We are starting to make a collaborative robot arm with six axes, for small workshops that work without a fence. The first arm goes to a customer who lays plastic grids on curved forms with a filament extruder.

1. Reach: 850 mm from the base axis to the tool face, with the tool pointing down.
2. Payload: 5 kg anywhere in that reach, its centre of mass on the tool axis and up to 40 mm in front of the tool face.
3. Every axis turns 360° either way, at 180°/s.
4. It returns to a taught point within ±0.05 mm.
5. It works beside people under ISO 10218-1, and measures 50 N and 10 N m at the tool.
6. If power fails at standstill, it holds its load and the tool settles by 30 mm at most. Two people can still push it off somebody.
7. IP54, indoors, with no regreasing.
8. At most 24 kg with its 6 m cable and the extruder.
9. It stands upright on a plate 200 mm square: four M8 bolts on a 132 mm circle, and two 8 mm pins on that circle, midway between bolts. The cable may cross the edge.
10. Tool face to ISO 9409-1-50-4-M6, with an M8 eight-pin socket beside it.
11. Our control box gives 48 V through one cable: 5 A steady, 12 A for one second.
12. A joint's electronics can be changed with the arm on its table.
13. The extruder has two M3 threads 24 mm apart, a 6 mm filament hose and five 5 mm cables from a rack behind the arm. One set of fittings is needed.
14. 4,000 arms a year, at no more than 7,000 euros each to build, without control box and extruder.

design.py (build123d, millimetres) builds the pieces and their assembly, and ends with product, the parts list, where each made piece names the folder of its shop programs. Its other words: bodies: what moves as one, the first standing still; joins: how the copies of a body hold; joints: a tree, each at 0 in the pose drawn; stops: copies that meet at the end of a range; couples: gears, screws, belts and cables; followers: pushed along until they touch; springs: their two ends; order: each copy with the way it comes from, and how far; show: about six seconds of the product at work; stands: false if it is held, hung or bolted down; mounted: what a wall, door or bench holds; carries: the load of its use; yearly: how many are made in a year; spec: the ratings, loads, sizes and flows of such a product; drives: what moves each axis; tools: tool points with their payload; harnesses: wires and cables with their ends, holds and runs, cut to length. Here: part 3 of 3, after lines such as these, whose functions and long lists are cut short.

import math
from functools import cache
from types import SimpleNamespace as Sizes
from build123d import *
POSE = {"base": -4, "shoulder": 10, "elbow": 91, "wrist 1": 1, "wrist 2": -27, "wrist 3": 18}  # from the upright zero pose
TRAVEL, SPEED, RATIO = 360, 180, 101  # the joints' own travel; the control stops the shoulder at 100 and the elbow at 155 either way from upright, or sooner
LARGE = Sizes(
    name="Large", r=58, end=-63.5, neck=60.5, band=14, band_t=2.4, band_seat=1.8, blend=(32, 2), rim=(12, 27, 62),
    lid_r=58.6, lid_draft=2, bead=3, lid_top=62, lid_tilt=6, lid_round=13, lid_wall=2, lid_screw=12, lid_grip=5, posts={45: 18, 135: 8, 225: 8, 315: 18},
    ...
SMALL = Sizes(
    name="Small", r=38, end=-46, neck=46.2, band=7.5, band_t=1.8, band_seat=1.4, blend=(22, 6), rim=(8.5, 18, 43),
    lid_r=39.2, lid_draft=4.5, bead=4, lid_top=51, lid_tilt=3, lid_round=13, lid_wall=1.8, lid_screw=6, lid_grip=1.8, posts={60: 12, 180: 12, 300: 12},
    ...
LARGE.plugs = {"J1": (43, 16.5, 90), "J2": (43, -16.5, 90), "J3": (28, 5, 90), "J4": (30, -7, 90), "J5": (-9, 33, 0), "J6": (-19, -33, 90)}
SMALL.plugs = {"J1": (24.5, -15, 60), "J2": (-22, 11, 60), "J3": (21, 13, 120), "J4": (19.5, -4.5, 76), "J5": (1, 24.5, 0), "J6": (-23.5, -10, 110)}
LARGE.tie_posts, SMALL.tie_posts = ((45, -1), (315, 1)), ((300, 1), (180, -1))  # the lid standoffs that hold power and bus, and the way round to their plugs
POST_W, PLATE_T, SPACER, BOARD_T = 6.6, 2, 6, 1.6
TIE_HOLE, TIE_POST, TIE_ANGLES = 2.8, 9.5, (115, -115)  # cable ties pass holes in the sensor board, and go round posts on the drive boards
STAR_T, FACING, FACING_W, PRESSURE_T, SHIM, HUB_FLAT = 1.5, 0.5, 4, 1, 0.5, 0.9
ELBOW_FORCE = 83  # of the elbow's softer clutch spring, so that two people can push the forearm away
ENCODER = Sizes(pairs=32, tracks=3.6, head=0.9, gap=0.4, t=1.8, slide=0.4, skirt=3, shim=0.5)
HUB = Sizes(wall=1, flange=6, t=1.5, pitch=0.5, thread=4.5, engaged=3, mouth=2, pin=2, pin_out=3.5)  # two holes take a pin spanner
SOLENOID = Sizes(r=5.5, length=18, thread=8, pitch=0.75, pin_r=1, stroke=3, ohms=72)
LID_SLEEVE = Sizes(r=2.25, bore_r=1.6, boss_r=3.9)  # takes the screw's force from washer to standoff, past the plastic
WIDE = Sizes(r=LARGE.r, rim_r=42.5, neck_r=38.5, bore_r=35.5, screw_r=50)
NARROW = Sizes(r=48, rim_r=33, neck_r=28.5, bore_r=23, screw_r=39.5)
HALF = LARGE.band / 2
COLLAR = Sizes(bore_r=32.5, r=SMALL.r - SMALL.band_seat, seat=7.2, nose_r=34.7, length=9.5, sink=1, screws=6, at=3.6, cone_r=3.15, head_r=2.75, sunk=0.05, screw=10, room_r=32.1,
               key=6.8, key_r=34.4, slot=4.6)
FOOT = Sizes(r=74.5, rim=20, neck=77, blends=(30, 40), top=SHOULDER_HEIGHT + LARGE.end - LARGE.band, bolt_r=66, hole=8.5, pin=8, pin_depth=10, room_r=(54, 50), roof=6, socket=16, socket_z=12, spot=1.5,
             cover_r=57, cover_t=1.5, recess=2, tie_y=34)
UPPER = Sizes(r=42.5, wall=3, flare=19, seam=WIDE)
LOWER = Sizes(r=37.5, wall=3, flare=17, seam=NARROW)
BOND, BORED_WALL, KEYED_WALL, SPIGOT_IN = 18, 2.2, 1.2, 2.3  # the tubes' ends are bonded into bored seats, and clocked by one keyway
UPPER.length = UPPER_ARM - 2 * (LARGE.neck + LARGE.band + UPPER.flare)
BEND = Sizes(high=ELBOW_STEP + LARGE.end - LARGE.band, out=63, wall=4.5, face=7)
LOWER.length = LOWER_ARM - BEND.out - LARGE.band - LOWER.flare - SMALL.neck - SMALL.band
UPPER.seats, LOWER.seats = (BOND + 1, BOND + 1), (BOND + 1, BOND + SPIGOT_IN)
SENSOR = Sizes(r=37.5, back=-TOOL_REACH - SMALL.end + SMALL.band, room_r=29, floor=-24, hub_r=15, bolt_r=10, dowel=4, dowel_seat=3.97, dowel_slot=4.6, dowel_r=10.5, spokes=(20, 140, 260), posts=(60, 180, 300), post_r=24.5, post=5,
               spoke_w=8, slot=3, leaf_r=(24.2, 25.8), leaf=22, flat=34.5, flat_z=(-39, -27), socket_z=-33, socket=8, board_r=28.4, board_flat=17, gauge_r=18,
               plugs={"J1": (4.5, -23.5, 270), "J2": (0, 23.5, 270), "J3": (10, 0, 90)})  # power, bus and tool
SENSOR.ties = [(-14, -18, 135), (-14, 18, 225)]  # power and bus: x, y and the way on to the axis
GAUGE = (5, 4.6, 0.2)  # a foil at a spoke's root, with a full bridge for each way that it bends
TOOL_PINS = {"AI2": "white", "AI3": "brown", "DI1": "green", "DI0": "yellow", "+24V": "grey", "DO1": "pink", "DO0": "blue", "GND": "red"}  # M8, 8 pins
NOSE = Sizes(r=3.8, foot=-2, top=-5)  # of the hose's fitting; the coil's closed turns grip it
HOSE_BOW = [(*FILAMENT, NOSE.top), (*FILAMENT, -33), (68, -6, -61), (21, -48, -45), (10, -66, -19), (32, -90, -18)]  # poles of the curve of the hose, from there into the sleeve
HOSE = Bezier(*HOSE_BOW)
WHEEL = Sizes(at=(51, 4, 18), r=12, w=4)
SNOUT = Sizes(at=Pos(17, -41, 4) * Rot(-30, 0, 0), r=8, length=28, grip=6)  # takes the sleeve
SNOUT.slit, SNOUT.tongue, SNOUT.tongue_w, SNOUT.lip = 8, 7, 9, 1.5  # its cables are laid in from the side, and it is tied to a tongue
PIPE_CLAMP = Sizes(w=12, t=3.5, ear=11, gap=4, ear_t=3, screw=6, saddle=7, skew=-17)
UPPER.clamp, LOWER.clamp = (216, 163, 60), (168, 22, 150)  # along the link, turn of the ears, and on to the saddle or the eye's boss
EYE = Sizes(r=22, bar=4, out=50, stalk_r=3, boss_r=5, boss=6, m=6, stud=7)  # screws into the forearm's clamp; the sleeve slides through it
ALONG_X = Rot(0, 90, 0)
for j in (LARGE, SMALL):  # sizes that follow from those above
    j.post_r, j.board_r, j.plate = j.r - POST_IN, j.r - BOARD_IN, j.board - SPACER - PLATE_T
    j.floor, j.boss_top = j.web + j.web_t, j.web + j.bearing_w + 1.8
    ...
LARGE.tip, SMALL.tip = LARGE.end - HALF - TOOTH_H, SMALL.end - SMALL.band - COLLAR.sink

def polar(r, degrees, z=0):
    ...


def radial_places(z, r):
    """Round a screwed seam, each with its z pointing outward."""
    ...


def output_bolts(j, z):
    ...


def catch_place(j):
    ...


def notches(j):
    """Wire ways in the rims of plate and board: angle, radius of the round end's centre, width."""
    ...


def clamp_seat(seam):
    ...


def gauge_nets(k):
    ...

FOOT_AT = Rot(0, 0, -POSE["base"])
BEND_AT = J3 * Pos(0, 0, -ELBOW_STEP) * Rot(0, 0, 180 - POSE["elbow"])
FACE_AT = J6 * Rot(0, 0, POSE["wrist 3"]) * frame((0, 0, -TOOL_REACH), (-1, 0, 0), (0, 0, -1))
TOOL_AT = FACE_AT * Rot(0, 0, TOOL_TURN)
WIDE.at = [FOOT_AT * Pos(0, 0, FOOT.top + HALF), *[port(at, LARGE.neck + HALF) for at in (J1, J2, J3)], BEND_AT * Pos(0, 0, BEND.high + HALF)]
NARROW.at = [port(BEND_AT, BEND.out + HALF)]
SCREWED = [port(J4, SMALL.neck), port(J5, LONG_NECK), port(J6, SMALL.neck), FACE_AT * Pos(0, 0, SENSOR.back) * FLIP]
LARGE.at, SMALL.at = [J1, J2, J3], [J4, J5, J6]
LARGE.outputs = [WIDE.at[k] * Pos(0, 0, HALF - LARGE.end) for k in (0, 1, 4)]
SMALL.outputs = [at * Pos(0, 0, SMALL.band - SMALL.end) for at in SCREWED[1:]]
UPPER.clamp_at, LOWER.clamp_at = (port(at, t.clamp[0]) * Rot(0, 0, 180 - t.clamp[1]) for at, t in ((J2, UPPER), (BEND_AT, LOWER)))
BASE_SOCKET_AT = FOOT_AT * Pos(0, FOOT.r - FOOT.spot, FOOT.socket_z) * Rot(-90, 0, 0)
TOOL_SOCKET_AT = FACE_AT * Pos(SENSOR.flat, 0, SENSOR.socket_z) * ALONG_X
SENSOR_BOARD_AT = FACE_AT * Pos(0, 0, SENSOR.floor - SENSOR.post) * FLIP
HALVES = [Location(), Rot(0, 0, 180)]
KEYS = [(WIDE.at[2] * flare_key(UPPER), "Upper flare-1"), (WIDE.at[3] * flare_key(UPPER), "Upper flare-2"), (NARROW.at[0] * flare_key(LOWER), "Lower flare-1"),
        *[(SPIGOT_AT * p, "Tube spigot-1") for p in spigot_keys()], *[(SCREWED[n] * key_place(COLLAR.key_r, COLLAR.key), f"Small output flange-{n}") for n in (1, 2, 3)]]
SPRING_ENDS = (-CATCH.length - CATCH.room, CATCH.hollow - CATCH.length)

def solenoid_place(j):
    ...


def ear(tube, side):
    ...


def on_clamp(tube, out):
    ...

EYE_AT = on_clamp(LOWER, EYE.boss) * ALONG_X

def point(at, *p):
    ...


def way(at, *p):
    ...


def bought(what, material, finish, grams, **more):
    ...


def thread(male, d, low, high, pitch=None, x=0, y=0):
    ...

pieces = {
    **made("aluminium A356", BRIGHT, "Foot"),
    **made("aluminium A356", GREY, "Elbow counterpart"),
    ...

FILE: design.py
LARGE.grams = Sizes(flexspline=110, outer_ring=570, output_ring=760, cam=160, stack=164, windings=168, rotor=120, bearing=22, seal=3, track=10, washer=4, snap=2.8, shim=2.7, tube_bearing=("BEARING 6803", 8))
SMALL.grams = Sizes(flexspline=35, outer_ring=195, output_ring=230, cam=30, stack=40, windings=43, rotor=33, bearing=8, seal=1.5, track=8, washer=1.5, snap=1.2, shim=1.3, tube_bearing=("deep groove ball bearing 6701-ZZ, 12 x 18 x 4", 3))
for j in (LARGE, SMALL):
    g, bore_d, outer_d = j.grams, round(2 * j.shaft_r), round(2 * j.bearing_r)
    reducer = f"strain wave reducer, hat type {j.size} with crossed roller bearing, {RATIO} to 1, {j.rated} N m"
    motor = f"frameless torque motor {2 * j.stator_r:g} x {j.stack}, 48 V, {j.torque} N m"
    nonius = f"absolute magnetic nonius ring {2 * j.ring_r[1]:g} for {j.head}, axial tracks of {ENCODER.pairs} and {ENCODER.pairs - 1} pole pairs, pole width {j.pole}"
    pieces |= {f"{j.name} {name}": entry for name, entry in {
        "flexspline": bought(reducer, "alloy steel", "bright steel", g.flexspline),
        "roller ring": bought(reducer, "bearing steel", "grey steel", g.outer_ring),
        "circular spline": bought(reducer, "bearing steel", "bright steel", g.output_ring, threads=[
            thread(False, j.output_m, j.output, j.output + j.output_web, None, *point(p, 0, 0, 0)[:2]) for p in output_bolts(j, 0)]),
        "wave generator": bought(reducer, "bearing steel", "bright steel", g.cam),
        "stator": bought(f"{motor}, stator", "laminated silicon steel", "steel", g.stack),
        "windings": bought(f"{motor}, stator", "copper, potted", "copper", g.windings),
        "rotor": bought(f"{motor}, rotor", "steel ring with neodymium magnets", "nickel", g.rotor),
        "bearing inner ring": {"bought": f"BEARING {j.bearing}", "grams": 0.35 * g.bearing},
        "bearing outer ring": {"bought": f"BEARING {j.bearing}", "grams": 0.65 * g.bearing},
        "snap ring": bought(f"bore snap ring SB {outer_d} x {j.snap}", "spring steel", "blackened steel", g.snap, flexible=True),
        "tube bearing inner ring": {"bought": g.tube_bearing[0], "material": "steel", "finish": "bright steel", "grams": 0.35 * g.tube_bearing[1]},
        "tube bearing outer ring": {"bought": g.tube_bearing[0], "material": "steel", "finish": "bright steel", "grams": 0.65 * g.tube_bearing[1]},
        "front seal": bought(f"rotary shaft seal G {bore_d} x {2 * j.front_seal[0]:g} x {j.front_seal[1]}, NBR", "rubber NBR", "black rubber", g.seal),
        "rear seal": bought(f"rotary shaft seal G {2 * j.land_r:g} x {2 * j.rear_seal[0]:g} x {j.rear_seal[1]}, NBR", "rubber NBR", "black rubber", g.seal),
        "preload washer": bought(f"wave spring washer for a bearing bore of {outer_d}, 40 N", "spring steel", "bright steel", 0.6, flexible=True),
        "clutch washer": bought(f"crest-to-crest wave spring washer for a shaft of {2 * j.hub_r:g}, free height {j.clutch_free}, {j.clutch_force} N at a height of {j.clutch}",
                                "spring steel", "bright steel", g.washer, flexible=True),
        "clutch facing": bought(f"dry friction washer {2 * j.hub_r:g} x {2 * j.clutch_r:g} x {FACING}, friction 0.35", "phenolic", "#6b5a3e plastic", 0.3),
        "clutch shim": bought(f"shim ring DIN 988 {2 * j.hub_r:g} x {2 * j.shim_r:g} x {SHIM}", "steel", "bright steel", g.shim),
        "circlip": bought(f"shaft circlip DIN 471 {2 * j.hub_r:g} x {j.clip}", "spring steel", "blackened steel", 2, flexible=True),
        "motor encoder ring": bought(f"{nonius}, for a hub of {2 * j.hub_r:g}", "steel", "blackened steel", g.track),
        "output encoder ring": bought(f"{nonius}, bore {2 * (j.stem_r + HUB.wall):g}", "steel", "blackened steel", 0.8 * g.track),
        "encoder shim": bought(f"precision shim ring {2 * j.stem_r:g} x {2 * j.stem_r + 1.8:g} x {ENCODER.shim}, from a set in steps of 0.05", "steel", "bright steel", 0.2),
        "lid sleeve": bought(f"knurled compression limiter for M3, {2 * LID_SLEEVE.bore_r:g} x {2 * LID_SLEEVE.r:g} x {j.lid_grip}, pressed in hot", "brass", "nickel", round(0.067 * j.lid_grip, 2)),
        "grommet": bought(f"nylon bell-mouth bush for a hole of {2 * j.stem_r:g}", "PA6", "black plastic", 0.3),
        "gear screw": {"bought": f"ISO4762 M{j.gear_m}x{j.gear_screw}"},
        "output screw": {"bought": f"ISO4762 M{j.output_m}x{j.output_screw}"},
        "lid screw": {"bought": f"ISO7380 M3x{j.lid_screw}", "finish": "stainless steel"}}.items()}
    pieces[f"{j.name} wire tube"]["threads"] = [thread(True, 2 * j.stem_r, j.stem_top, j.stem_top - HUB.thread, HUB.pitch)]
    pieces[f"{j.name} encoder hub"]["threads"] = [thread(False, 2 * j.stem_r, *j.hub_thread, HUB.pitch)]
pieces["Elbow clutch washer"] = pieces["Large clutch washer"] | {
    "bought": pieces["Large clutch washer"]["bought"].replace(f", {LARGE.clutch_force} N", f", {ELBOW_FORCE} N")}

# ---------------------------------------------------------------- bodies, joints and the order of assembly
LINKS = ["foot", "base link", "upper arm", "lower arm", "wrist 1 link", "wrist 2 link", "tool"]
bodies = {link: [] for link in LINKS}
joins, joints, couples, followers, drives, stops, springs, order = [], [], [], [], [], [], [], []
# Each module: its size, its number among those, its housing, the links of housing and output, and the sense of its axis.
MODULES = [Sizes(axis=axis, j=j, k=k, at=j.at[k], housing=shell, link=LINKS[link], output=LINKS[output], sense=sense) for axis, (j, k, shell, link, output, sense) in zip(POSE, [
    (LARGE, 0, "Large housing-1", 1, 0, 1), (LARGE, 1, "Large housing-2", 2, 1, -1), (LARGE, 2, "Large housing-3", 2, 3, -1),
    (SMALL, 0, "Small housing-1", 3, 4, 1), (SMALL, 1, "Long housing-1", 4, 5, 1), (SMALL, 2, "Small housing-2", 5, 6, 1)])]


def lot(name, count, k=0):
    return [f"{name}-{k * count + n + 1}" for n in range(count)]


def of(m, name, count=None):
    """A module's copy of a piece, or its several copies."""
    return lot(f"{m.j.name} {name}", count, m.k) if count else f"{m.j.name} {name}-{m.k + 1}"


def put(names, at=None, travel=0):
    """Comes in along a frame's z, from above, or from below if the travel is negative."""
    step = {"put": [names] if isinstance(names, str) else names}
    return step | {"from": way(at, 0, 0, math.copysign(1, travel)), "travel": abs(travel)} if travel else step


def group(name, *steps):
    order.append({"group": name, "steps": list(steps)})


def keys_of(copy):
    return [f"Key dowel-{n}" for n, (_, seat) in enumerate(KEYS, 1) if seat == copy]


def keyed(copy):
    """The steps that lay a copy down and press its key dowels in."""
    return [put(copy), *[put(f"Key dowel-{n}", at, 10) for n, (at, seat) in enumerate(KEYS, 1) if seat == copy]]


joins += [[f"Key dowel-{n}", seat, "press"] for n, (_, seat) in enumerate(KEYS, 1)]
for n, m in enumerate(MODULES):
    j, at, count = m.j, m.at, len(m.j.posts)
    (front_in, rear_in), (front_out, rear_out) = of(m, "bearing inner ring", 2), of(m, "bearing outer ring", 2)
    m.solenoid, pin, catch, spring = (f"Brake {name}-{n + 1}" for name in ("solenoid", "pin", "catch", "spring"))
    tube_in, tube_out, facings, dowels = of(m, "tube bearing inner ring"), of(m, "tube bearing outer ring"), of(m, "clutch facing", 2), lot("Board dowel", 2, n)
    m.tie_pins, sleeves = lot("Tie post", 2, n), of(m, "lid sleeve", count)
    before = sum(len(e.j.posts) for e in MODULES[:n])
    spacers, m.washers = ([f"{name}-{before + i + 1}" for i in range(count)] for name in ("Board standoff", "Lid screw seal"))
    m.pillars = lot("Short lid standoff", 2, m.k) + lot("Tall lid standoff", 2, m.k) if j is LARGE else of(m, "lid standoff", count)
    m.tie_pillars = [m.pillars[sorted(j.posts, key=j.posts.get).index(a)] for a, _ in j.tie_posts]
    shaft, flange, hub = of(m, "rotor shaft"), of(m, "output flange"), of(m, "brake hub")
    clutch_spring = "Elbow clutch washer-1" if m.axis == "elbow" else of(m, "clutch washer")
    bodies[m.link] += [m.housing, rear_out, m.solenoid, spring, *dowels, *m.tie_pins, *spacers, *m.pillars, *m.washers, *of(m, "gear screw", j.gear_screws), *of(m, "lid screw", count), *sleeves, *[of(m, name) for name in (
        "stator", "windings", "seal plate", "rear seal", "flexspline", "roller ring", "wear ring", "snap ring", "mounting plate", "drive board", "gasket", "lid")]]
    bodies[m.output] += [flange, front_out, tube_in, *keys_of(flange), *of(m, "output screw", j.output_screws), *[of(m, name) for name in (
        "circular spline", "front seal", "preload washer", "wire tube", "encoder shim", "encoder hub", "output encoder ring", "grommet")]]
    bodies[f"{m.axis} rotor"] = [shaft, hub, clutch_spring, front_in, rear_in, tube_out, *facings, *[of(m, name) for name in (
        "rotor hub", "rotor", "wave generator", "pressure plate", "clutch shim", "circlip", "motor encoder ring")]]
    bodies[f"{m.axis} brake star"] = [of(m, "brake star")]
    bodies[f"{m.axis} brake pin"] = [pin]
    bodies[f"{m.axis} brake catch"] = [catch]
    joins += [[of(m, "stator"), m.housing, "glue"], [rear_out, m.housing, "press"], [of(m, "wear ring"), m.housing, "press"], [of(m, "rear seal"), of(m, "seal plate"), "press"],
              [of(m, "front seal"), flange, "press"], [of(m, "wire tube"), flange, "press"], [of(m, "output encoder ring"), of(m, "encoder hub"), "glue"],
              [of(m, "rotor"), of(m, "rotor hub"), "glue"], [of(m, "motor encoder ring"), hub, "glue"], [facings[0], hub, "glue"], [facings[1], of(m, "pressure plate"), "glue"],
              [tube_in, of(m, "wire tube"), "press"], [of(m, "grommet"), of(m, "encoder hub"), "glue"], *[[name, m.housing, "press"] for name in dowels], *[[name, of(m, "lid"), "press"] for name in sleeves],
              *[[name, shaft, "press"] for name in (of(m, "rotor hub"), of(m, "wave generator"), hub, front_in, rear_in)], *[[name, of(m, "drive board"), "solder"] for name in m.tie_pins]]
    centre, up = point(at, 0, 0, 0), way(at, 0, 0, 1)
    joints += [{"name": m.axis, "type": "hinge", "on": LINKS[n], "moves": LINKS[n + 1], "at": centre, "axis": way(at, 0, 0, m.sense), "range": [-TRAVEL - POSE[m.axis], TRAVEL - POSE[m.axis]]},
               {"name": f"{m.axis} rotor", "type": "hinge", "on": m.link, "moves": f"{m.axis} rotor", "at": centre, "axis": up},
               {"name": f"{m.axis} clutch", "type": "hinge", "on": f"{m.axis} rotor", "moves": f"{m.axis} brake star", "at": point(at, 0, 0, j.star), "axis": up,
                "holds_by": [facings[1], of(m, "brake star")]},
               {"name": f"{m.axis} brake", "type": "slide", "on": m.link, "moves": f"{m.axis} brake pin", "at": point(at * solenoid_place(j), 0, 0, 0), "axis": up, "range": [0, SOLENOID.stroke]},
               {"name": f"{m.axis} catch", "type": "slide", "on": m.link, "moves": f"{m.axis} brake catch", "at": point(at * catch_place(j), 0, 0, 0), "axis": up, "range": [0, SOLENOID.stroke]}]
    stops += [{"joint": f"{m.axis} brake", "at": end, "between": [pin, m.solenoid]} for end in (0, SOLENOID.stroke)]
    followers.append({"joint": f"{m.axis} catch", "between": [catch, pin], "toward": 1})
    springs.append({"copy": spring, **{end: [body, point(at * catch_place(j), 0, 0, z)] for end, body, z in zip(("from", "to"), (m.link, f"{m.axis} brake catch"), SPRING_ENDS)}})
    couples.append({"follows": f"{m.axis} rotor", "drive": m.axis, "ratio": RATIO * m.sense * (1 if m.link == LINKS[n] else -1),
                    "between": [of(m, "wave generator"), of(m, "circular spline" if m.link == LINKS[n] else "flexspline")], "unit": True})
    # Rated is the gear's catalogue figure at 2000 rpm; it bears 108 N m (size 25) or 11 N m (size 14) as an average, and the motor gives that without a pause.
    drives.append({"joint": m.axis, "by": [of(m, "stator"), of(m, "rotor")], "rated": j.rated, "peak": j.peak, "speed": SPEED, "brake": True})
    group(f"{m.axis} shaft", put(shaft), put(of(m, "rotor hub"), at, 50), put(of(m, "rotor"), at, 50))
    group(f"{m.axis} seal", put(of(m, "seal plate")), put(of(m, "rear seal"), at, 15))
    group(f"{m.axis} output", *keyed(flange), put(of(m, "front seal"), at, 25), put(of(m, "preload washer"), at, 25), put(of(m, "wire tube"), at, -110))
    group(f"{m.axis} slip clutch", put(hub), *[put(name, at, -20) for name in (
        facings[0], of(m, "brake star"), facings[1], of(m, "pressure plate"), clutch_spring, of(m, "clutch shim"), of(m, "circlip"))])
    group(f"{m.axis} board", put(of(m, "drive board")), put(m.tie_pins, at, 15))
    group(f"{m.axis} encoder", put(of(m, "encoder hub")), put(of(m, "output encoder ring"), at, -15), put(of(m, "grommet"), at, 10))
    group(f"{m.axis} lid", put(of(m, "lid")), put(sleeves, at, 25))
    # Clutch, cam and front bearing are pressed on while both ends of the shaft are open to ram and anvil. The output flange then slides over that bearing.
    group(f"{m.axis} joint", put(m.housing), put(dowels, at, 60), put([rear_in, rear_out], at, -90), put(of(m, "snap ring"), at, -90), put([of(m, "stator"), of(m, "windings")], at, -90),
          put(f"@{m.axis} shaft", at, -110), put(f"@{m.axis} slip clutch", at, 70),
          put(f"@{m.axis} seal", at, -60), put([of(m, name) for name in ("flexspline", "roller ring", "circular spline", "wave generator")], at, -60),
          put(of(m, "gear screw", j.gear_screws), at, -60), put([front_in, front_out], at, -30),
          put(f"@{m.axis} output", at, -115), put(of(m, "output screw", j.output_screws), at, -30), put(of(m, "wear ring"), at, -30),
          *[put(names, at, 70) for names in ([tube_in, tube_out], spring, catch, of(m, "mounting plate"), [m.solenoid, pin], spacers, of(m, "motor encoder ring"),
                                             f"@{m.axis} board", of(m, "encoder shim"), f"@{m.axis} encoder", m.pillars)])

# Swung toward the forearm as it stands, the extruder would strike it: wrist 2 turns it away before wrist 1 goes right round.
next(joint for joint in joints if joint["name"] == "wrist 1")["after"] = {"wrist 2": 90 - POSE["wrist 2"]}
CLAMPED = [*[(WIDE, "Wide", k) for k in range(5)], (NARROW, "Narrow", 0)]
COLLARS = ["Small housing-1", "Long housing-1", "Small housing-2", "Sensor body-1"]


def stretch_on(band):
    return {"put": [band], "in_place": "opened"}  # the closed ring is stretched over the link beforehand, and slid onto the seam last


def clamp_seam(n, link):
    seam, size, k = CLAMPED[n]
    halves, screws, band = lot(f"{size} clamp half", 2, k), lot("Clamp screw", 2, n), f"{size} flat ring-{k + 1}"
    sides = [seam.at[k] * half * clamp_seat(seam) for half in HALVES]
    bodies[link].extend([*halves, *screws, band])
    return [*[put(name, side, 70) for name, side in zip(halves + screws, sides * 2)], stretch_on(band)]


def screw_seam(n):
    screws, band = lot("Seam screw", COLLAR.screws, n), f"Wrist flat ring-{n + 1}"
    bodies[LINKS[n + 3]].extend([*screws, band])
    joins.append([band, COLLARS[n], "press"])  # it grips by its own stretch
    return [*[put(name, SCREWED[n] * place, 20) for name, place in zip(screws, radial_places(0, 0))], stretch_on(band)]


EXTRUDER = ["Extruder body-1", "Extruder motor-1", "Extruder socket-1", "Extruder fitting-1", "Hot end-1", "Hot end fan-1"]
bodies["foot"] += ["Foot-1", "Foot cover-1", "Tie mount-1", "Base socket-1"]
bodies["upper arm"] += ["Upper tube-1", *lot("Upper flare", 2), *keys_of("Upper flare-1"), *keys_of("Upper flare-2"), "Upper sleeve clamp-1", "Sleeve clamp screw-1", "Sleeve clamp nut-1"]
bodies["lower arm"] += ["Elbow counterpart-1", "Lower flare-1", "Lower tube-1", "Tube spigot-1", *keys_of("Lower flare-1"), *keys_of("Tube spigot-1"),
                        "Lower sleeve clamp-1", "Sleeve eye-1", "Sleeve clamp screw-2", "Sleeve clamp nut-2"]
bodies["tool"] += ["Sensor body-1", "Tool flange-1", "Flange seal-1", *lot("Sensor dowel", 2), "Tool dowel-1", *lot("Sensor screw", 4), *lot("Strain gauge", 3), *lot("Sensor standoff", 3), "Sensor board-1", *lot("Sensor board screw", 3), "Tool socket-1",
                   *lot("Stop bush", 3), *lot("Stop screw", 3), *lot("Thread insert", 4), "Socket cap-1", "Centring ring-1", "Extruder bracket-1", *lot("Tool screw", 4), *EXTRUDER, "Hose coil-1", *lot("Extruder screw", 2), "Extruder shroud-1", "Shroud screw-1", "Shroud back screw-1"]
bodies["feed wheel"] = ["Extruder wheel-1"]
# The extruder's stepper turns the wheel inside the bought unit, under a controller of its own, so it is no drive of the arm
joints.append({"name": "feed", "type": "hinge", "on": "tool", "moves": "feed wheel", "at": point(TOOL_AT, *WHEEL.at), "axis": way(TOOL_AT, 0, 1, 0)})
joins += [["Upper flare-1", "Upper tube-1", "glue"], ["Upper flare-2", "Upper tube-1", "glue"], ["Lower flare-1", "Lower tube-1", "glue"], ["Tube spigot-1", "Lower tube-1", "glue"],
          ["Upper sleeve clamp-1", "Upper tube-1", "clamp"], ["Lower sleeve clamp-1", "Lower tube-1", "clamp"], *[[name, "Sensor body-1", "glue"] for name in lot("Strain gauge", 3)],
          ["Hose coil-1", "Extruder fitting-1", "press"], ["Foot cover-1", "Foot-1", "glue"], ["Tie mount-1", "Foot cover-1", "glue"], *[[name, "Tool flange-1", "press"] for name in lot("Sensor dowel", 2)]]

for name, copy in (("shoulder flare", "Upper flare-1"), ("elbow flare", "Upper flare-2"), ("lower flare", "Lower flare-1"), ("tube spigot", "Tube spigot-1")):
    group(name, *keyed(copy))
group("upper tube", put("Upper tube-1"), put("@shoulder flare", WIDE.at[2], -30), put("@elbow flare", WIDE.at[3], -30))
group("lower tube", put("Lower tube-1"), put("@lower flare", NARROW.at[0], -30), put("@tube spigot", SCREWED[0], -30))
group("sensor flange", put("Tool flange-1"), put(lot("Thread insert", 4), FACE_AT, 15), put(lot("Sensor dowel", 2), FACE_AT, -15), put("Flange seal-1", FACE_AT, -20), put("Sensor body-1", FACE_AT, -30), put(lot("Sensor screw", 4), FACE_AT, -50),
      put(lot("Stop bush", 3), FACE_AT, -40), put(lot("Stop screw", 3), FACE_AT, -50),
      put(lot("Strain gauge", 3), FACE_AT, -40), put(lot("Sensor standoff", 3), FACE_AT, -40), put("Sensor board-1", FACE_AT, -40), put(lot("Sensor board screw", 3), FACE_AT, -40),
      put("Tool socket-1", TOOL_SOCKET_AT, 20), put("Socket cap-1", TOOL_SOCKET_AT, 20))
group("foot cover", put("Foot cover-1"), put("Tie mount-1", FOOT_AT, 10))
order += [put("Foot-1"), put("Base socket-1", BASE_SOCKET_AT, 30), put("@foot cover", FOOT_AT, -10),
          put("@base joint", WIDE.at[0], 40), *clamp_seam(0, "foot"),
          put("@shoulder joint", WIDE.at[1], 40), *clamp_seam(1, "base link"),
          put("@upper tube", WIDE.at[2], 40), *clamp_seam(2, "upper arm"),
          put("@elbow joint", WIDE.at[3], -40), *clamp_seam(3, "upper arm"),
          put("Elbow counterpart-1", WIDE.at[4], -40), *clamp_seam(4, "lower arm"),
          put("@lower tube", NARROW.at[0], 40), *clamp_seam(5, "lower arm"),
          put("Lower sleeve clamp-1", NARROW.at[0], 200),  # slid on shut, before the wrist
          *[step for n, name in enumerate(("@wrist 1 joint", "@wrist 2 joint", "@wrist 3 joint", "@sensor flange")) for step in (put(name, SCREWED[n], -30), *screw_seam(n))],
          *[put(names, m.at, 60) for m in MODULES for names in (of(m, "gasket"), f"@{m.axis} lid", m.washers, of(m, "lid screw", len(m.j.posts)))],
          {"put": ["Upper sleeve clamp-1"], "in_place": "opened"}]
for n, tube in enumerate((UPPER, LOWER), 1):
    order += [put(f"Sleeve clamp screw-{n}", ear(tube, -1), 25), put(f"Sleeve clamp nut-{n}", ear(tube, 1), 15)]
order += [put("Sleeve eye-1", EYE_AT, 15), put(["Tool dowel-1", "Centring ring-1"], TOOL_AT, 15), put("Extruder bracket-1", TOOL_AT, 30), put(lot("Tool screw", 4), TOOL_AT, 80), put([*EXTRUDER, "Extruder wheel-1"], TOOL_AT * ALONG_X, 50),
          put("Hose coil-1", TOOL_AT, NOSE.top - NOSE.foot), put(lot("Extruder screw", 2), TOOL_AT * ALONG_X, -70), put("Extruder shroud-1", TOOL_AT, 150), put("Shroud screw-1", TOOL_AT * ALONG_X, 80),
          put("Shroud back screw-1", TOOL_AT * ALONG_X, -40)]

# ---------------------------------------------------------------- wiring
# +48V: from the control box through the base socket, 4.4 A in use, passed from board to board. The box's electronic fuse passes 5 A, and 12 A for a second.
# Each wrist's board has a 2.5 A fuse at its inlet, J3, for all that lies beyond, and the sensor board one of 1 A. The socket's shell bonds the foot to the cable's earthed screen.
# On a stop the motors brake first, into the box's energy absorber; then the box cuts the supply, and the catches spring into the stars.
# If the supply fails, a turning motor feeds its board while it slows. The brakes are released one after another, with 0.67 A for 50 ms, and held with 0.13 A.
# +12V 0.6 A (gate drivers): on each drive board. It goes off under 39 V, or with the brake when the board's second processor sees a fault. All converters bear 60 V or more.
# +5V (encoder heads), and from that +3V3 (processors, bus): stepped down apart from it.
# +24V 1 A (tool socket), switched and proof against a short, +5V, and from that +3V3 and +2V5 (gauges): on the sensor board
# Each motor: the bridge of its joint's board, J5. Each brake: +48V and two switches on that board, J6. The encoders: a head on each side of that board.
# RS-485 runs beside the supply to all seven boards, with a suppressor at each plug. Both are of fine-stranded, thin-walled PTFE wire for torsion, each pair in a sleeve of its own.
# They lie untwisted at mid-travel, and are tied behind each plug, so that no twist or pull reaches a crimp.
# Each pair is laid into its first joint while that is open. Tube and counterpart slide over it, and its plug is fed into the next joint before the seam is shut;
# the two long ones have a hand's width to spare for that, which then lies in loose turns in the tube.
# The gauges are read on the sensor board, J4 to J6.
# Extruder: stepper 1 A, heater 24 V 1.7 A, thermistor and fan, from its own controller through the braided sleeve, with the filament's hose.
# The sleeve is tied to the upper arm and the shroud. Between them it slides through the forearm's eye, so that one loop serves the elbow and all three wrists.
harnesses = []
LARGE.loop, LARGE.gauge, LARGE.lanes, LARGE.lane_angle = 55, "AWG18", (2.8, -3.5), 90  # the top of the wires' loops; power and bus beside the axis
SMALL.loop, SMALL.gauge, SMALL.lanes, SMALL.lane_angle = 45.5, "AWG22", (1.8, -2.5), 40
LARGE.leads = {"J1": 30, "J2": 27, "J3": 35, "J4": 23, "J5": 80, "J6": 29}  # free lengths from the plugs: to their ties, the motor and the brake
SMALL.leads = {"J1": 21, "J2": 18, "J3": 25, "J4": 18, "J5": 62, "J6": 26}
SENSOR.leads = (13, 9)
SPARE_R = 17


def harness(name, after, ends, lengths, stations, wires, finished=None, **run):
    """The stations are points and ties; a free length starts at the first end and at each tie. finished: the later step after which the far end is plugged and tied."""
    holds, via = {}, ["a", lengths[0]]
    for station in stations:
        if isinstance(station, dict):
            holds[f"tie {len(holds) + 1}"] = station
            via += [f"tie {len(holds)}", lengths[len(holds)]]
        else:
            via.append(station)
    if finished:
        ends[1]["after"] = holds[f"tie {len(holds)}"]["after"] = finished
    harnesses.append({"name": name, "after": after, "ends": dict(zip("ab", ends)), "holds": holds, "runs": [{"via": [*via, "b"], **run}],
                      "wires": [[net, f"a.{pin}", f"b.{pin}", kind, amps] for pin, (net, kind, amps) in enumerate(wires, 1)]})


def socket(m, ref):
    return {"board": of(m, "drive board"), "ref": ref, "fitted_in_place": ref == "J5", "keyed": "each is tied, and reaches only its own socket"}


def tie(copy, at, along, **more):
    return {"tie": copy, "at": point(at, 0, 0, 0), "along": way(at, *along), **more}


def leads(copy, at, p, out, row, pitch, by="lead"):
    return {"on": copy, "by": by, "at": point(at, *p), "out": way(at, *out), "row": way(at, *row), "pitch": pitch}


def arch(m, ref, x, y, drop=0):
    """From a plug, in a bow under the lid, down toward the board at (x, y)."""
    j, (px, py, _) = m.j, m.j.plugs[ref]
    r = math.hypot(x - px, y - py) / 2
    return [point(m.at, px + t * (x - px), py + t * (y - py), j.loop - drop - dip * min(r, 10)) for t, dip in ((0.15, 0.3), (0.5, 0), (0.85, 0.3), (1, 1))]


def axis_way(m, pair, lay=0):
    """Aslant past a tie on a lid standoff, round to the axis, down the wire tube and out of the output flange.
    lay: how far power and bus go round each other in the tube, to come out on the sides of their next ties."""
    j, ref, (a, side) = m.j, f"J{pair + 1}", m.j.tie_posts[pair]
    post, r, tied = m.at * Rot(0, 0, a), j.post_r - 5, j.board + BOARD_T + j.posts[a] / 2
    hump = (2 * Vector(j.plugs[ref][:2]) + Vector(polar(r, a))) / 3
    reach = -side * r * (0.7 if pair and j is SMALL else 1)  # a wrist's bus turns in short of the brake's plug
    return socket(m, ref), j.leads[ref], [
        point(m.at, hump.X, hump.Y, tied + 8 - 2 * pair), tie(m.tie_pillars[pair], post * Pos(r, 0, tied), (0, -0.707 * side, -0.707)),
        *[point(post, t * r, bow * reach, tied + rise * (j.loop - tied)) for t, bow, rise in ((0.9, 0.24, -0.2), (0.65, 0.32, 0.2), (0.3, 0.2, 0.8))],
        *[point(m.at, *polar(j.lanes[pair], j.lane_angle + t * lay, z)) for t, z in ((0, j.loop - 9), (0.4, 0), (0.6, j.seat), (1, j.tip + 5))]]


def port_way(m, pair):
    """Past a tie on a post, down through the notches of board and plate, and out by the window."""
    j, ref, (_, centre, width) = m.j, f"J{pair + 3}", notches(m.j)[0]
    tied, (x, y, _) = (Vector(centre, 0) + Vector(polar(width / 2 - inward, TIE_ANGLES[pair], j.board + BOARD_T + TIE_POST - 3.5)) for inward in (0.8, 3))
    return socket(m, ref), j.leads[ref], [
        *arch(m, ref, tied.X, tied.Y, pair * (j.loop - j.board - 14))[:3], tie(m.tie_pins[pair], m.at * Pos(tied), polar(-0.28, TIE_ANGLES[pair], -0.96)),
        *[point(m.at, *p) for p in ((x, y, j.plate - 2), (j.r - 4, j.lanes[pair], j.floor - 2), (j.r + 5, j.lanes[pair], 1.5))]]


def sensor_way(pair):
    """Along the board to its tie, and in a bow up to the wire tube."""
    x, y, a = SENSOR.ties[pair]
    return {"board": "Sensor board-1", "ref": f"J{pair + 1}", "after": "Sensor board screw-3"}, SENSOR.leads[pair], [
        tie("Sensor board-1", SENSOR_BOARD_AT * Pos(x, y, BOARD_T + 1.4), polar(1, a), after="Sensor board screw-3"),
        *[point(SENSOR_BOARD_AT, *p) for p in ((x - 2.5, 0.55 * y, 5), (0.7 * x, 0.15 * y, 6.5))]]


def spare_turns(at, tube, pair):
    """Two loose turns inside an arm's tube, clear of its wall."""
    start = HALF + tube.flare + BOND
    return [point(at, *polar(SPARE_R, 60 * k + 180 * pair, start + k * (tube.length - 2 * BOND) / 12)) for k in range(13)]


def bend_way(pair):
    return [point(BEND_AT, BEND.out - polar(BEND.out, a)[0], 5 - 10 * pair, BEND.high - polar(BEND.high, a)[1]) for a in (15, 45, 75)] + spare_turns(NARROW.at[0], LOWER, pair)


base, shoulder, elbow, wrist_1, wrist_2, wrist_3 = MODULES
FUSED = "+48V>+48V_IN"
for pair, title in enumerate(("power", "bus")):
    side = 3 - 6 * pair
    inlet = leads("Base socket-1", BASE_SOCKET_AT, (side, 0, -9), (0, 0, -1), (0, 1, 0), 4), 31, [
        tie("Tie mount-1", FOOT_AT * Pos(side, FOOT.tie_y, FOOT.recess + 6.5), (0, -1, 0)), *[point(FOOT_AT, side, y, z) for y, z in ((10, 24), (0, 70))]]
    for name, (after, finished), (a, first, there), between, (b, last, back), plus, gauge, amps, lengths in (
            ("Base", ("@foot cover", "@base joint"), inlet, [], axis_way(base, pair), "+48V", "AWG20", 4.4, (290, 290)),
            ("Shoulder", ("@base joint", "@shoulder joint"), port_way(base, pair), [], axis_way(shoulder, pair, 180), "+48V", "AWG22", 3.7, (235, 235)),
            ("Upper arm", ("@shoulder joint", "@elbow joint"), port_way(shoulder, pair), spare_turns(WIDE.at[2], UPPER, pair), port_way(elbow, pair), "+48V", "AWG22", 2.7, (505, 505)),
            ("Lower arm", ("@elbow joint", "@wrist 1 joint"), axis_way(elbow, pair), bend_way(pair), port_way(wrist_1, pair), FUSED, "AWG22", 1.8, (760, 760)),
            ("Wrist 2", ("@wrist 1 joint", "@wrist 2 joint"), axis_way(wrist_1, pair, 190), [], port_way(wrist_2, pair), FUSED, "AWG26", 1.4, (208, 200)),
            ("Wrist 3", ("@wrist 2 joint", "@wrist 3 joint"), axis_way(wrist_2, pair, 80), [], port_way(wrist_3, pair), FUSED, "AWG26", 1, (176, 176)),
            ("Sensor", ("@sensor flange", None), axis_way(wrist_3, pair, 110), [], sensor_way(pair), FUSED, "AWG26", 0.6, (170, 165))):
        wires = [("BUS_A", "AWG26 PTFE flex white", 0.1), ("BUS_B", "AWG26 PTFE flex black", 0.1)] if pair else [(plus, f"{gauge} PTFE flex red", amps), ("GND", f"{gauge} PTFE flex black", amps)]
        harness(f"{name} {title}", after, (a, b), (first, lengths[pair], last), [*there, *between, *back[::-1]], wires, finished, cover="twisted sleeve" if pair else "sleeve")

for m in MODULES:
    j, lead, (x, y, _) = m.j, m.at * Rot(0, 0, m.j.lead_angle), polar(m.j.board_r - 4.5, m.j.lead_angle)
    harness(f"{m.axis.capitalize()} motor", m.pillars[-1], (socket(m, "J5"), leads(of(m, "windings"), lead, (j.coil_r - 0.5, 0, j.stack_top + j.winding - 0.5), (0.707, 0, 0.707), (0, 1, 0), 2)),
            [j.leads["J5"]], [*arch(m, "J5", x, y, 1.5), point(m.at, x, y, j.board), point(lead, j.board_r - 5, 0, j.star)],
            [(net, f"{j.gauge} silicone {colour}", j.amps) for net, colour in zip("UVW", ("yellow", "blue", "green"))])
    (x, y, z), (px, py, _) = polar(j.pin_r, j.pin_angle, j.plate + PLATE_T + SOLENOID.length), j.plugs["J6"]
    harness(f"{m.axis.capitalize()} brake", m.pillars[-1], (socket(m, "J6"), leads(m.solenoid, m.at, (x, y, z), (0, 0, 1), (0, 1, 0), 2)),
            [j.leads["J6"]], [point(m.at, (x + px) / 2, (y + py) / 2, z + 6)], [("+48V", "AWG24 PTFE flex red", 0.13), ("BRAKE", "AWG24 PTFE flex black", 0.13)])

for k, a in enumerate(SENSOR.spokes, 1):
    spoke = FACE_AT * Rot(0, 0, a) * Pos(0, 0, SENSOR.floor)
    harness(f"Gauge {k}", "Sensor standoff-3", (leads(f"Strain gauge-{k}", spoke, (SENSOR.gauge_r, -2, -GAUGE[2]), (0, -0.8, -0.6), (1, 0, 0), 0.7),
                                                {"board": "Sensor board-1", "ref": f"J{k + 3}", "out": way(FACE_AT, 0, 0, 1)}),
            [56], [point(spoke, *polar(r, turn, -1.8)) for r, turn in ((17.5, -24), (22, -33), (26.5, -22), (26.5, 0), (25, 16), (20, 25))],
            [(net, f"AWG32 PTFE {colour}", 0.02) for net, colour in zip(gauge_nets(k), ("red", "white", "green", "yellow", "blue", "black"))])
harness("Tool socket", "Tool socket-1", ({"board": "Sensor board-1", "ref": "J3", "fitted_in_place": True},
                                         leads("Tool socket-1", TOOL_SOCKET_AT, (0, 0, -6), (0, 0, -1), (0, 1, 0), 0.8)),
        [27], [point(SENSOR_BOARD_AT, x, 0, z) for x, z in ((14.5, 13.5), (19.5, 9), (23, 4.5))],
        [(net, f"AWG28 silicone {colour}", 0.01 if "I" in net else 1) for net, colour in TOOL_PINS.items()])


def on_tool(*points):
    return [point(TOOL_AT, *p) for p in points]


def hot_end_plug(side, **more):
    """One half of the plug pair behind the bracket's leg"""
    return {"on": "Extruder bracket-1", "by": "Micro-Fit 2x3", "at": point(HOT_PLUG_AT, 0, 0, 0), "out": way(HOT_PLUG_AT, 0, 0, side), "row": way(HOT_PLUG_AT, 0, 1, 0), **more}


HOT_PLUG_AT = TOOL_AT * SNOUT.at * Pos(6, 0, 52)
HOT_END = {"heater": (("HEAT+", "HEAT-"), 1.7), "thermistor": (("NTC+", "NTC-"), 0.01), "fan": (("FAN+", "FAN-"), 0.05)}  # nets and amps
STEPPER = {"A+": "black", "A-": "green", "B+": "blue", "B-": "red"}
PAIR = Sizes(mm2=0.5, d=5)  # each of these, and each phase of the stepper, has a two-core cable of its own
PAIRS = [*HOT_END.values(), (("A+", "A-"), 1), (("B+", "B-"), 1)]
harnesses.append({
    "name": "Hot end leads", "after": "Extruder screw-2",
    "ends": {"plug": hot_end_plug(1),
             "heater": leads("Hot end-1", TOOL_AT, (38, 8, 96), (-0.6, 0, -0.8), (0, 1, 0), 2.5),
             "thermistor": leads("Hot end-1", TOOL_AT, (38, 16, 96), (-0.6, 0, -0.8), (0, 1, 0), 1.5),
             "fan": leads("Hot end fan-1", TOOL_AT, (31, -2, 84), (-0.6, 0, -0.8), (0, 1, 0), 1.5)},
    "runs": [["plug", length, name] for name, length in zip(HOT_END, (50, 55, 32))],
    "wires": [[net, f"plug.{k + 3 * n + 1}", f"{name}.{n + 1}", f"AWG{24 if amps > 1 else 28} PTFE {colour}", amps]
              for k, (name, (nets, amps)) in enumerate(HOT_END.items()) for n, (net, colour) in enumerate(zip(nets, ("red", "black")))]})
# The sleeve's free lengths, and where the fitter leads it.
RACK = [130, 950, 570]  # of spool and controller, behind the arm and out of its sweep
RACK_LOOP = Sizes(length=1870, way=[[180, 820, 400], [180, 760, 170], [160, 680, -50], [100, 520, -210], [20, 310, -210], [-40, 150, -50], [-80, 70, 160]])
ARM_LOOP = Sizes(length=1430,
                 elbow=[[-150, 50, 470], [-160, 180, 500], [-100, 270, 420], [-10, 220, 330], [40, 90, 310], [50, -40, 360], [50, -160, 440]],
                 wrist=[[80, -290, 500], [110, -430, 510], [90, -490, 500], [30, -540, 480]])

harnesses.append({
    "name": "Extruder sleeve", "after": "Extruder screw-2",
    "ends": {"rack": {"by": "open", "at": RACK, "out": [0.4, -0.85, -0.35]},
             "filament": {"on": "Extruder body-1", "drawn": "Extruder fitting-1", "by": "fitting", "at": point(TOOL_AT, *HOSE_BOW[0]), "out": way(TOOL_AT, 0, 0, -1)},
             "fork": {"by": "strip", "body": "tool", "at": point(TOOL_AT * SNOUT.at, 0, 0, 12), "along": way(TOOL_AT * SNOUT.at, 0, 0, 1)},
             "stepper": {"on": "Extruder socket-1", "by": "JST PH 4", "at": point(TOOL_AT, 61, -18, 9), "out": way(TOOL_AT, 0, 0, -1), "row": way(TOOL_AT, 1, 0, 0)},
             "hot end": hot_end_plug(-1, mates="Hot end leads.plug")},
    "holds": {"upper": tie("Upper sleeve clamp-1", on_clamp(UPPER, PIPE_CLAMP.saddle + 9) * Rot(PIPE_CLAMP.skew, 0, 0), (0, 0, 1)),
              "breakout": {"at": point(TOOL_AT, *HOSE_BOW[-1]), "along": way(TOOL_AT, *-(HOSE % 1))},
              "inlet": tie("Extruder shroud-1", TOOL_AT * SNOUT.at * Pos(0, 0, (SNOUT.lip - SNOUT.tongue) / 2), (0, 0, 1), after="Shroud back screw-1")},
    "runs": [{"cover": "braid", "via": ["rack", RACK_LOOP.length, *RACK_LOOP.way, "upper",
                                        ARM_LOOP.length, *ARM_LOOP.elbow, point(on_clamp(LOWER, EYE.out), 0, 0, 0), *ARM_LOOP.wrist, "breakout",
                                        58, *on_tool((19, -66, -16)), "inlet"]},
             ["breakout", round(HOSE.length), *on_tool(*[tuple(HOSE @ (k / 10)) for k in range(9, 0, -1)]), "filament"],
             ["inlet", 15, "fork", 66, *on_tool((24, -29, 24), (35, -29, 17), (43, -25, 4), (53, -20, -1)), "stepper"],
             ["fork", 34, "hot end"]],
    "wires": [*[[net, f"fork.{net}", f"stepper.{pin}", f"AWG24 flex {colour}", 1] for pin, (net, colour) in enumerate(STEPPER.items(), 1)],
              *[[net, f"fork.{net}", f"hot end.{k + 3 * n + 1}", f"{PAIR.mm2} mm2 flex {colour}", amps]
                for k, (nets, amps) in enumerate(HOT_END.values()) for n, (net, colour) in enumerate(zip(nets, ("brown", "white")))]],
    "cables": [*[{"kind": f"2x{PAIR.mm2} silicone robot cable", "d": PAIR.d, "from": "rack", "to": "fork",
                  "cores": [[net, net, net, STEPPER.get(net, colour), amps] for net, colour in zip(nets, ("brown", "white"))]} for nets, amps in PAIRS],
               {"kind": "white PTFE hose 6x4", "d": 6, "from": "rack", "to": "filament"}]})

product = {
    "name": "Six-axis collaborative robot arm with filament extruder",
    "yearly": 4000,
    "pieces": pieces, "bodies": bodies, "joins": joins, "joints": joints, "stops": stops, "couples": couples, "followers": followers, "springs": springs, "drives": drives,
    "tools": [{"on": "Tool flange-1", "at": point(FACE_AT, 0, 0, 0), "payload_kg": 5}],
    "harnesses": harnesses,
    "order": order,
    "show": [
        {"move": {"base": 14, "shoulder": 4, "elbow": -3, "wrist 2": 40, "wrist 3": 14, "feed": 360}, "seconds": 1.4},
        {"move": {"shoulder": 12, "elbow": -12, "wrist 1": -12}, "seconds": 0.7},
        {"move": {"base": 0, "wrist 2": 0, "wrist 3": 0, "feed": 720}, "seconds": 1.4},
        {"move": {"base": -40, "shoulder": -15, "elbow": -10, "wrist 1": 25, "wrist 2": 27, "wrist 3": -25}, "seconds": 1.5},
        {"move": {axis: 0 for axis in POSE}, "seconds": 1.5}],
    "stands": False, "mounted": ["Foot-1"],
    "carries": [{"on": ["Tool flange-1"], "newtons": 49}],
    "spec": {"grams": 21100,
             "ip": 54,  # the arm alone; the extruder is open
             "volts": 48, "watts": 200, "hot": {"Hot end-1": 210}, "mates": [["Foot-1", "PCD 132"], ["Tool flange-1", "PCD 50"]]}}
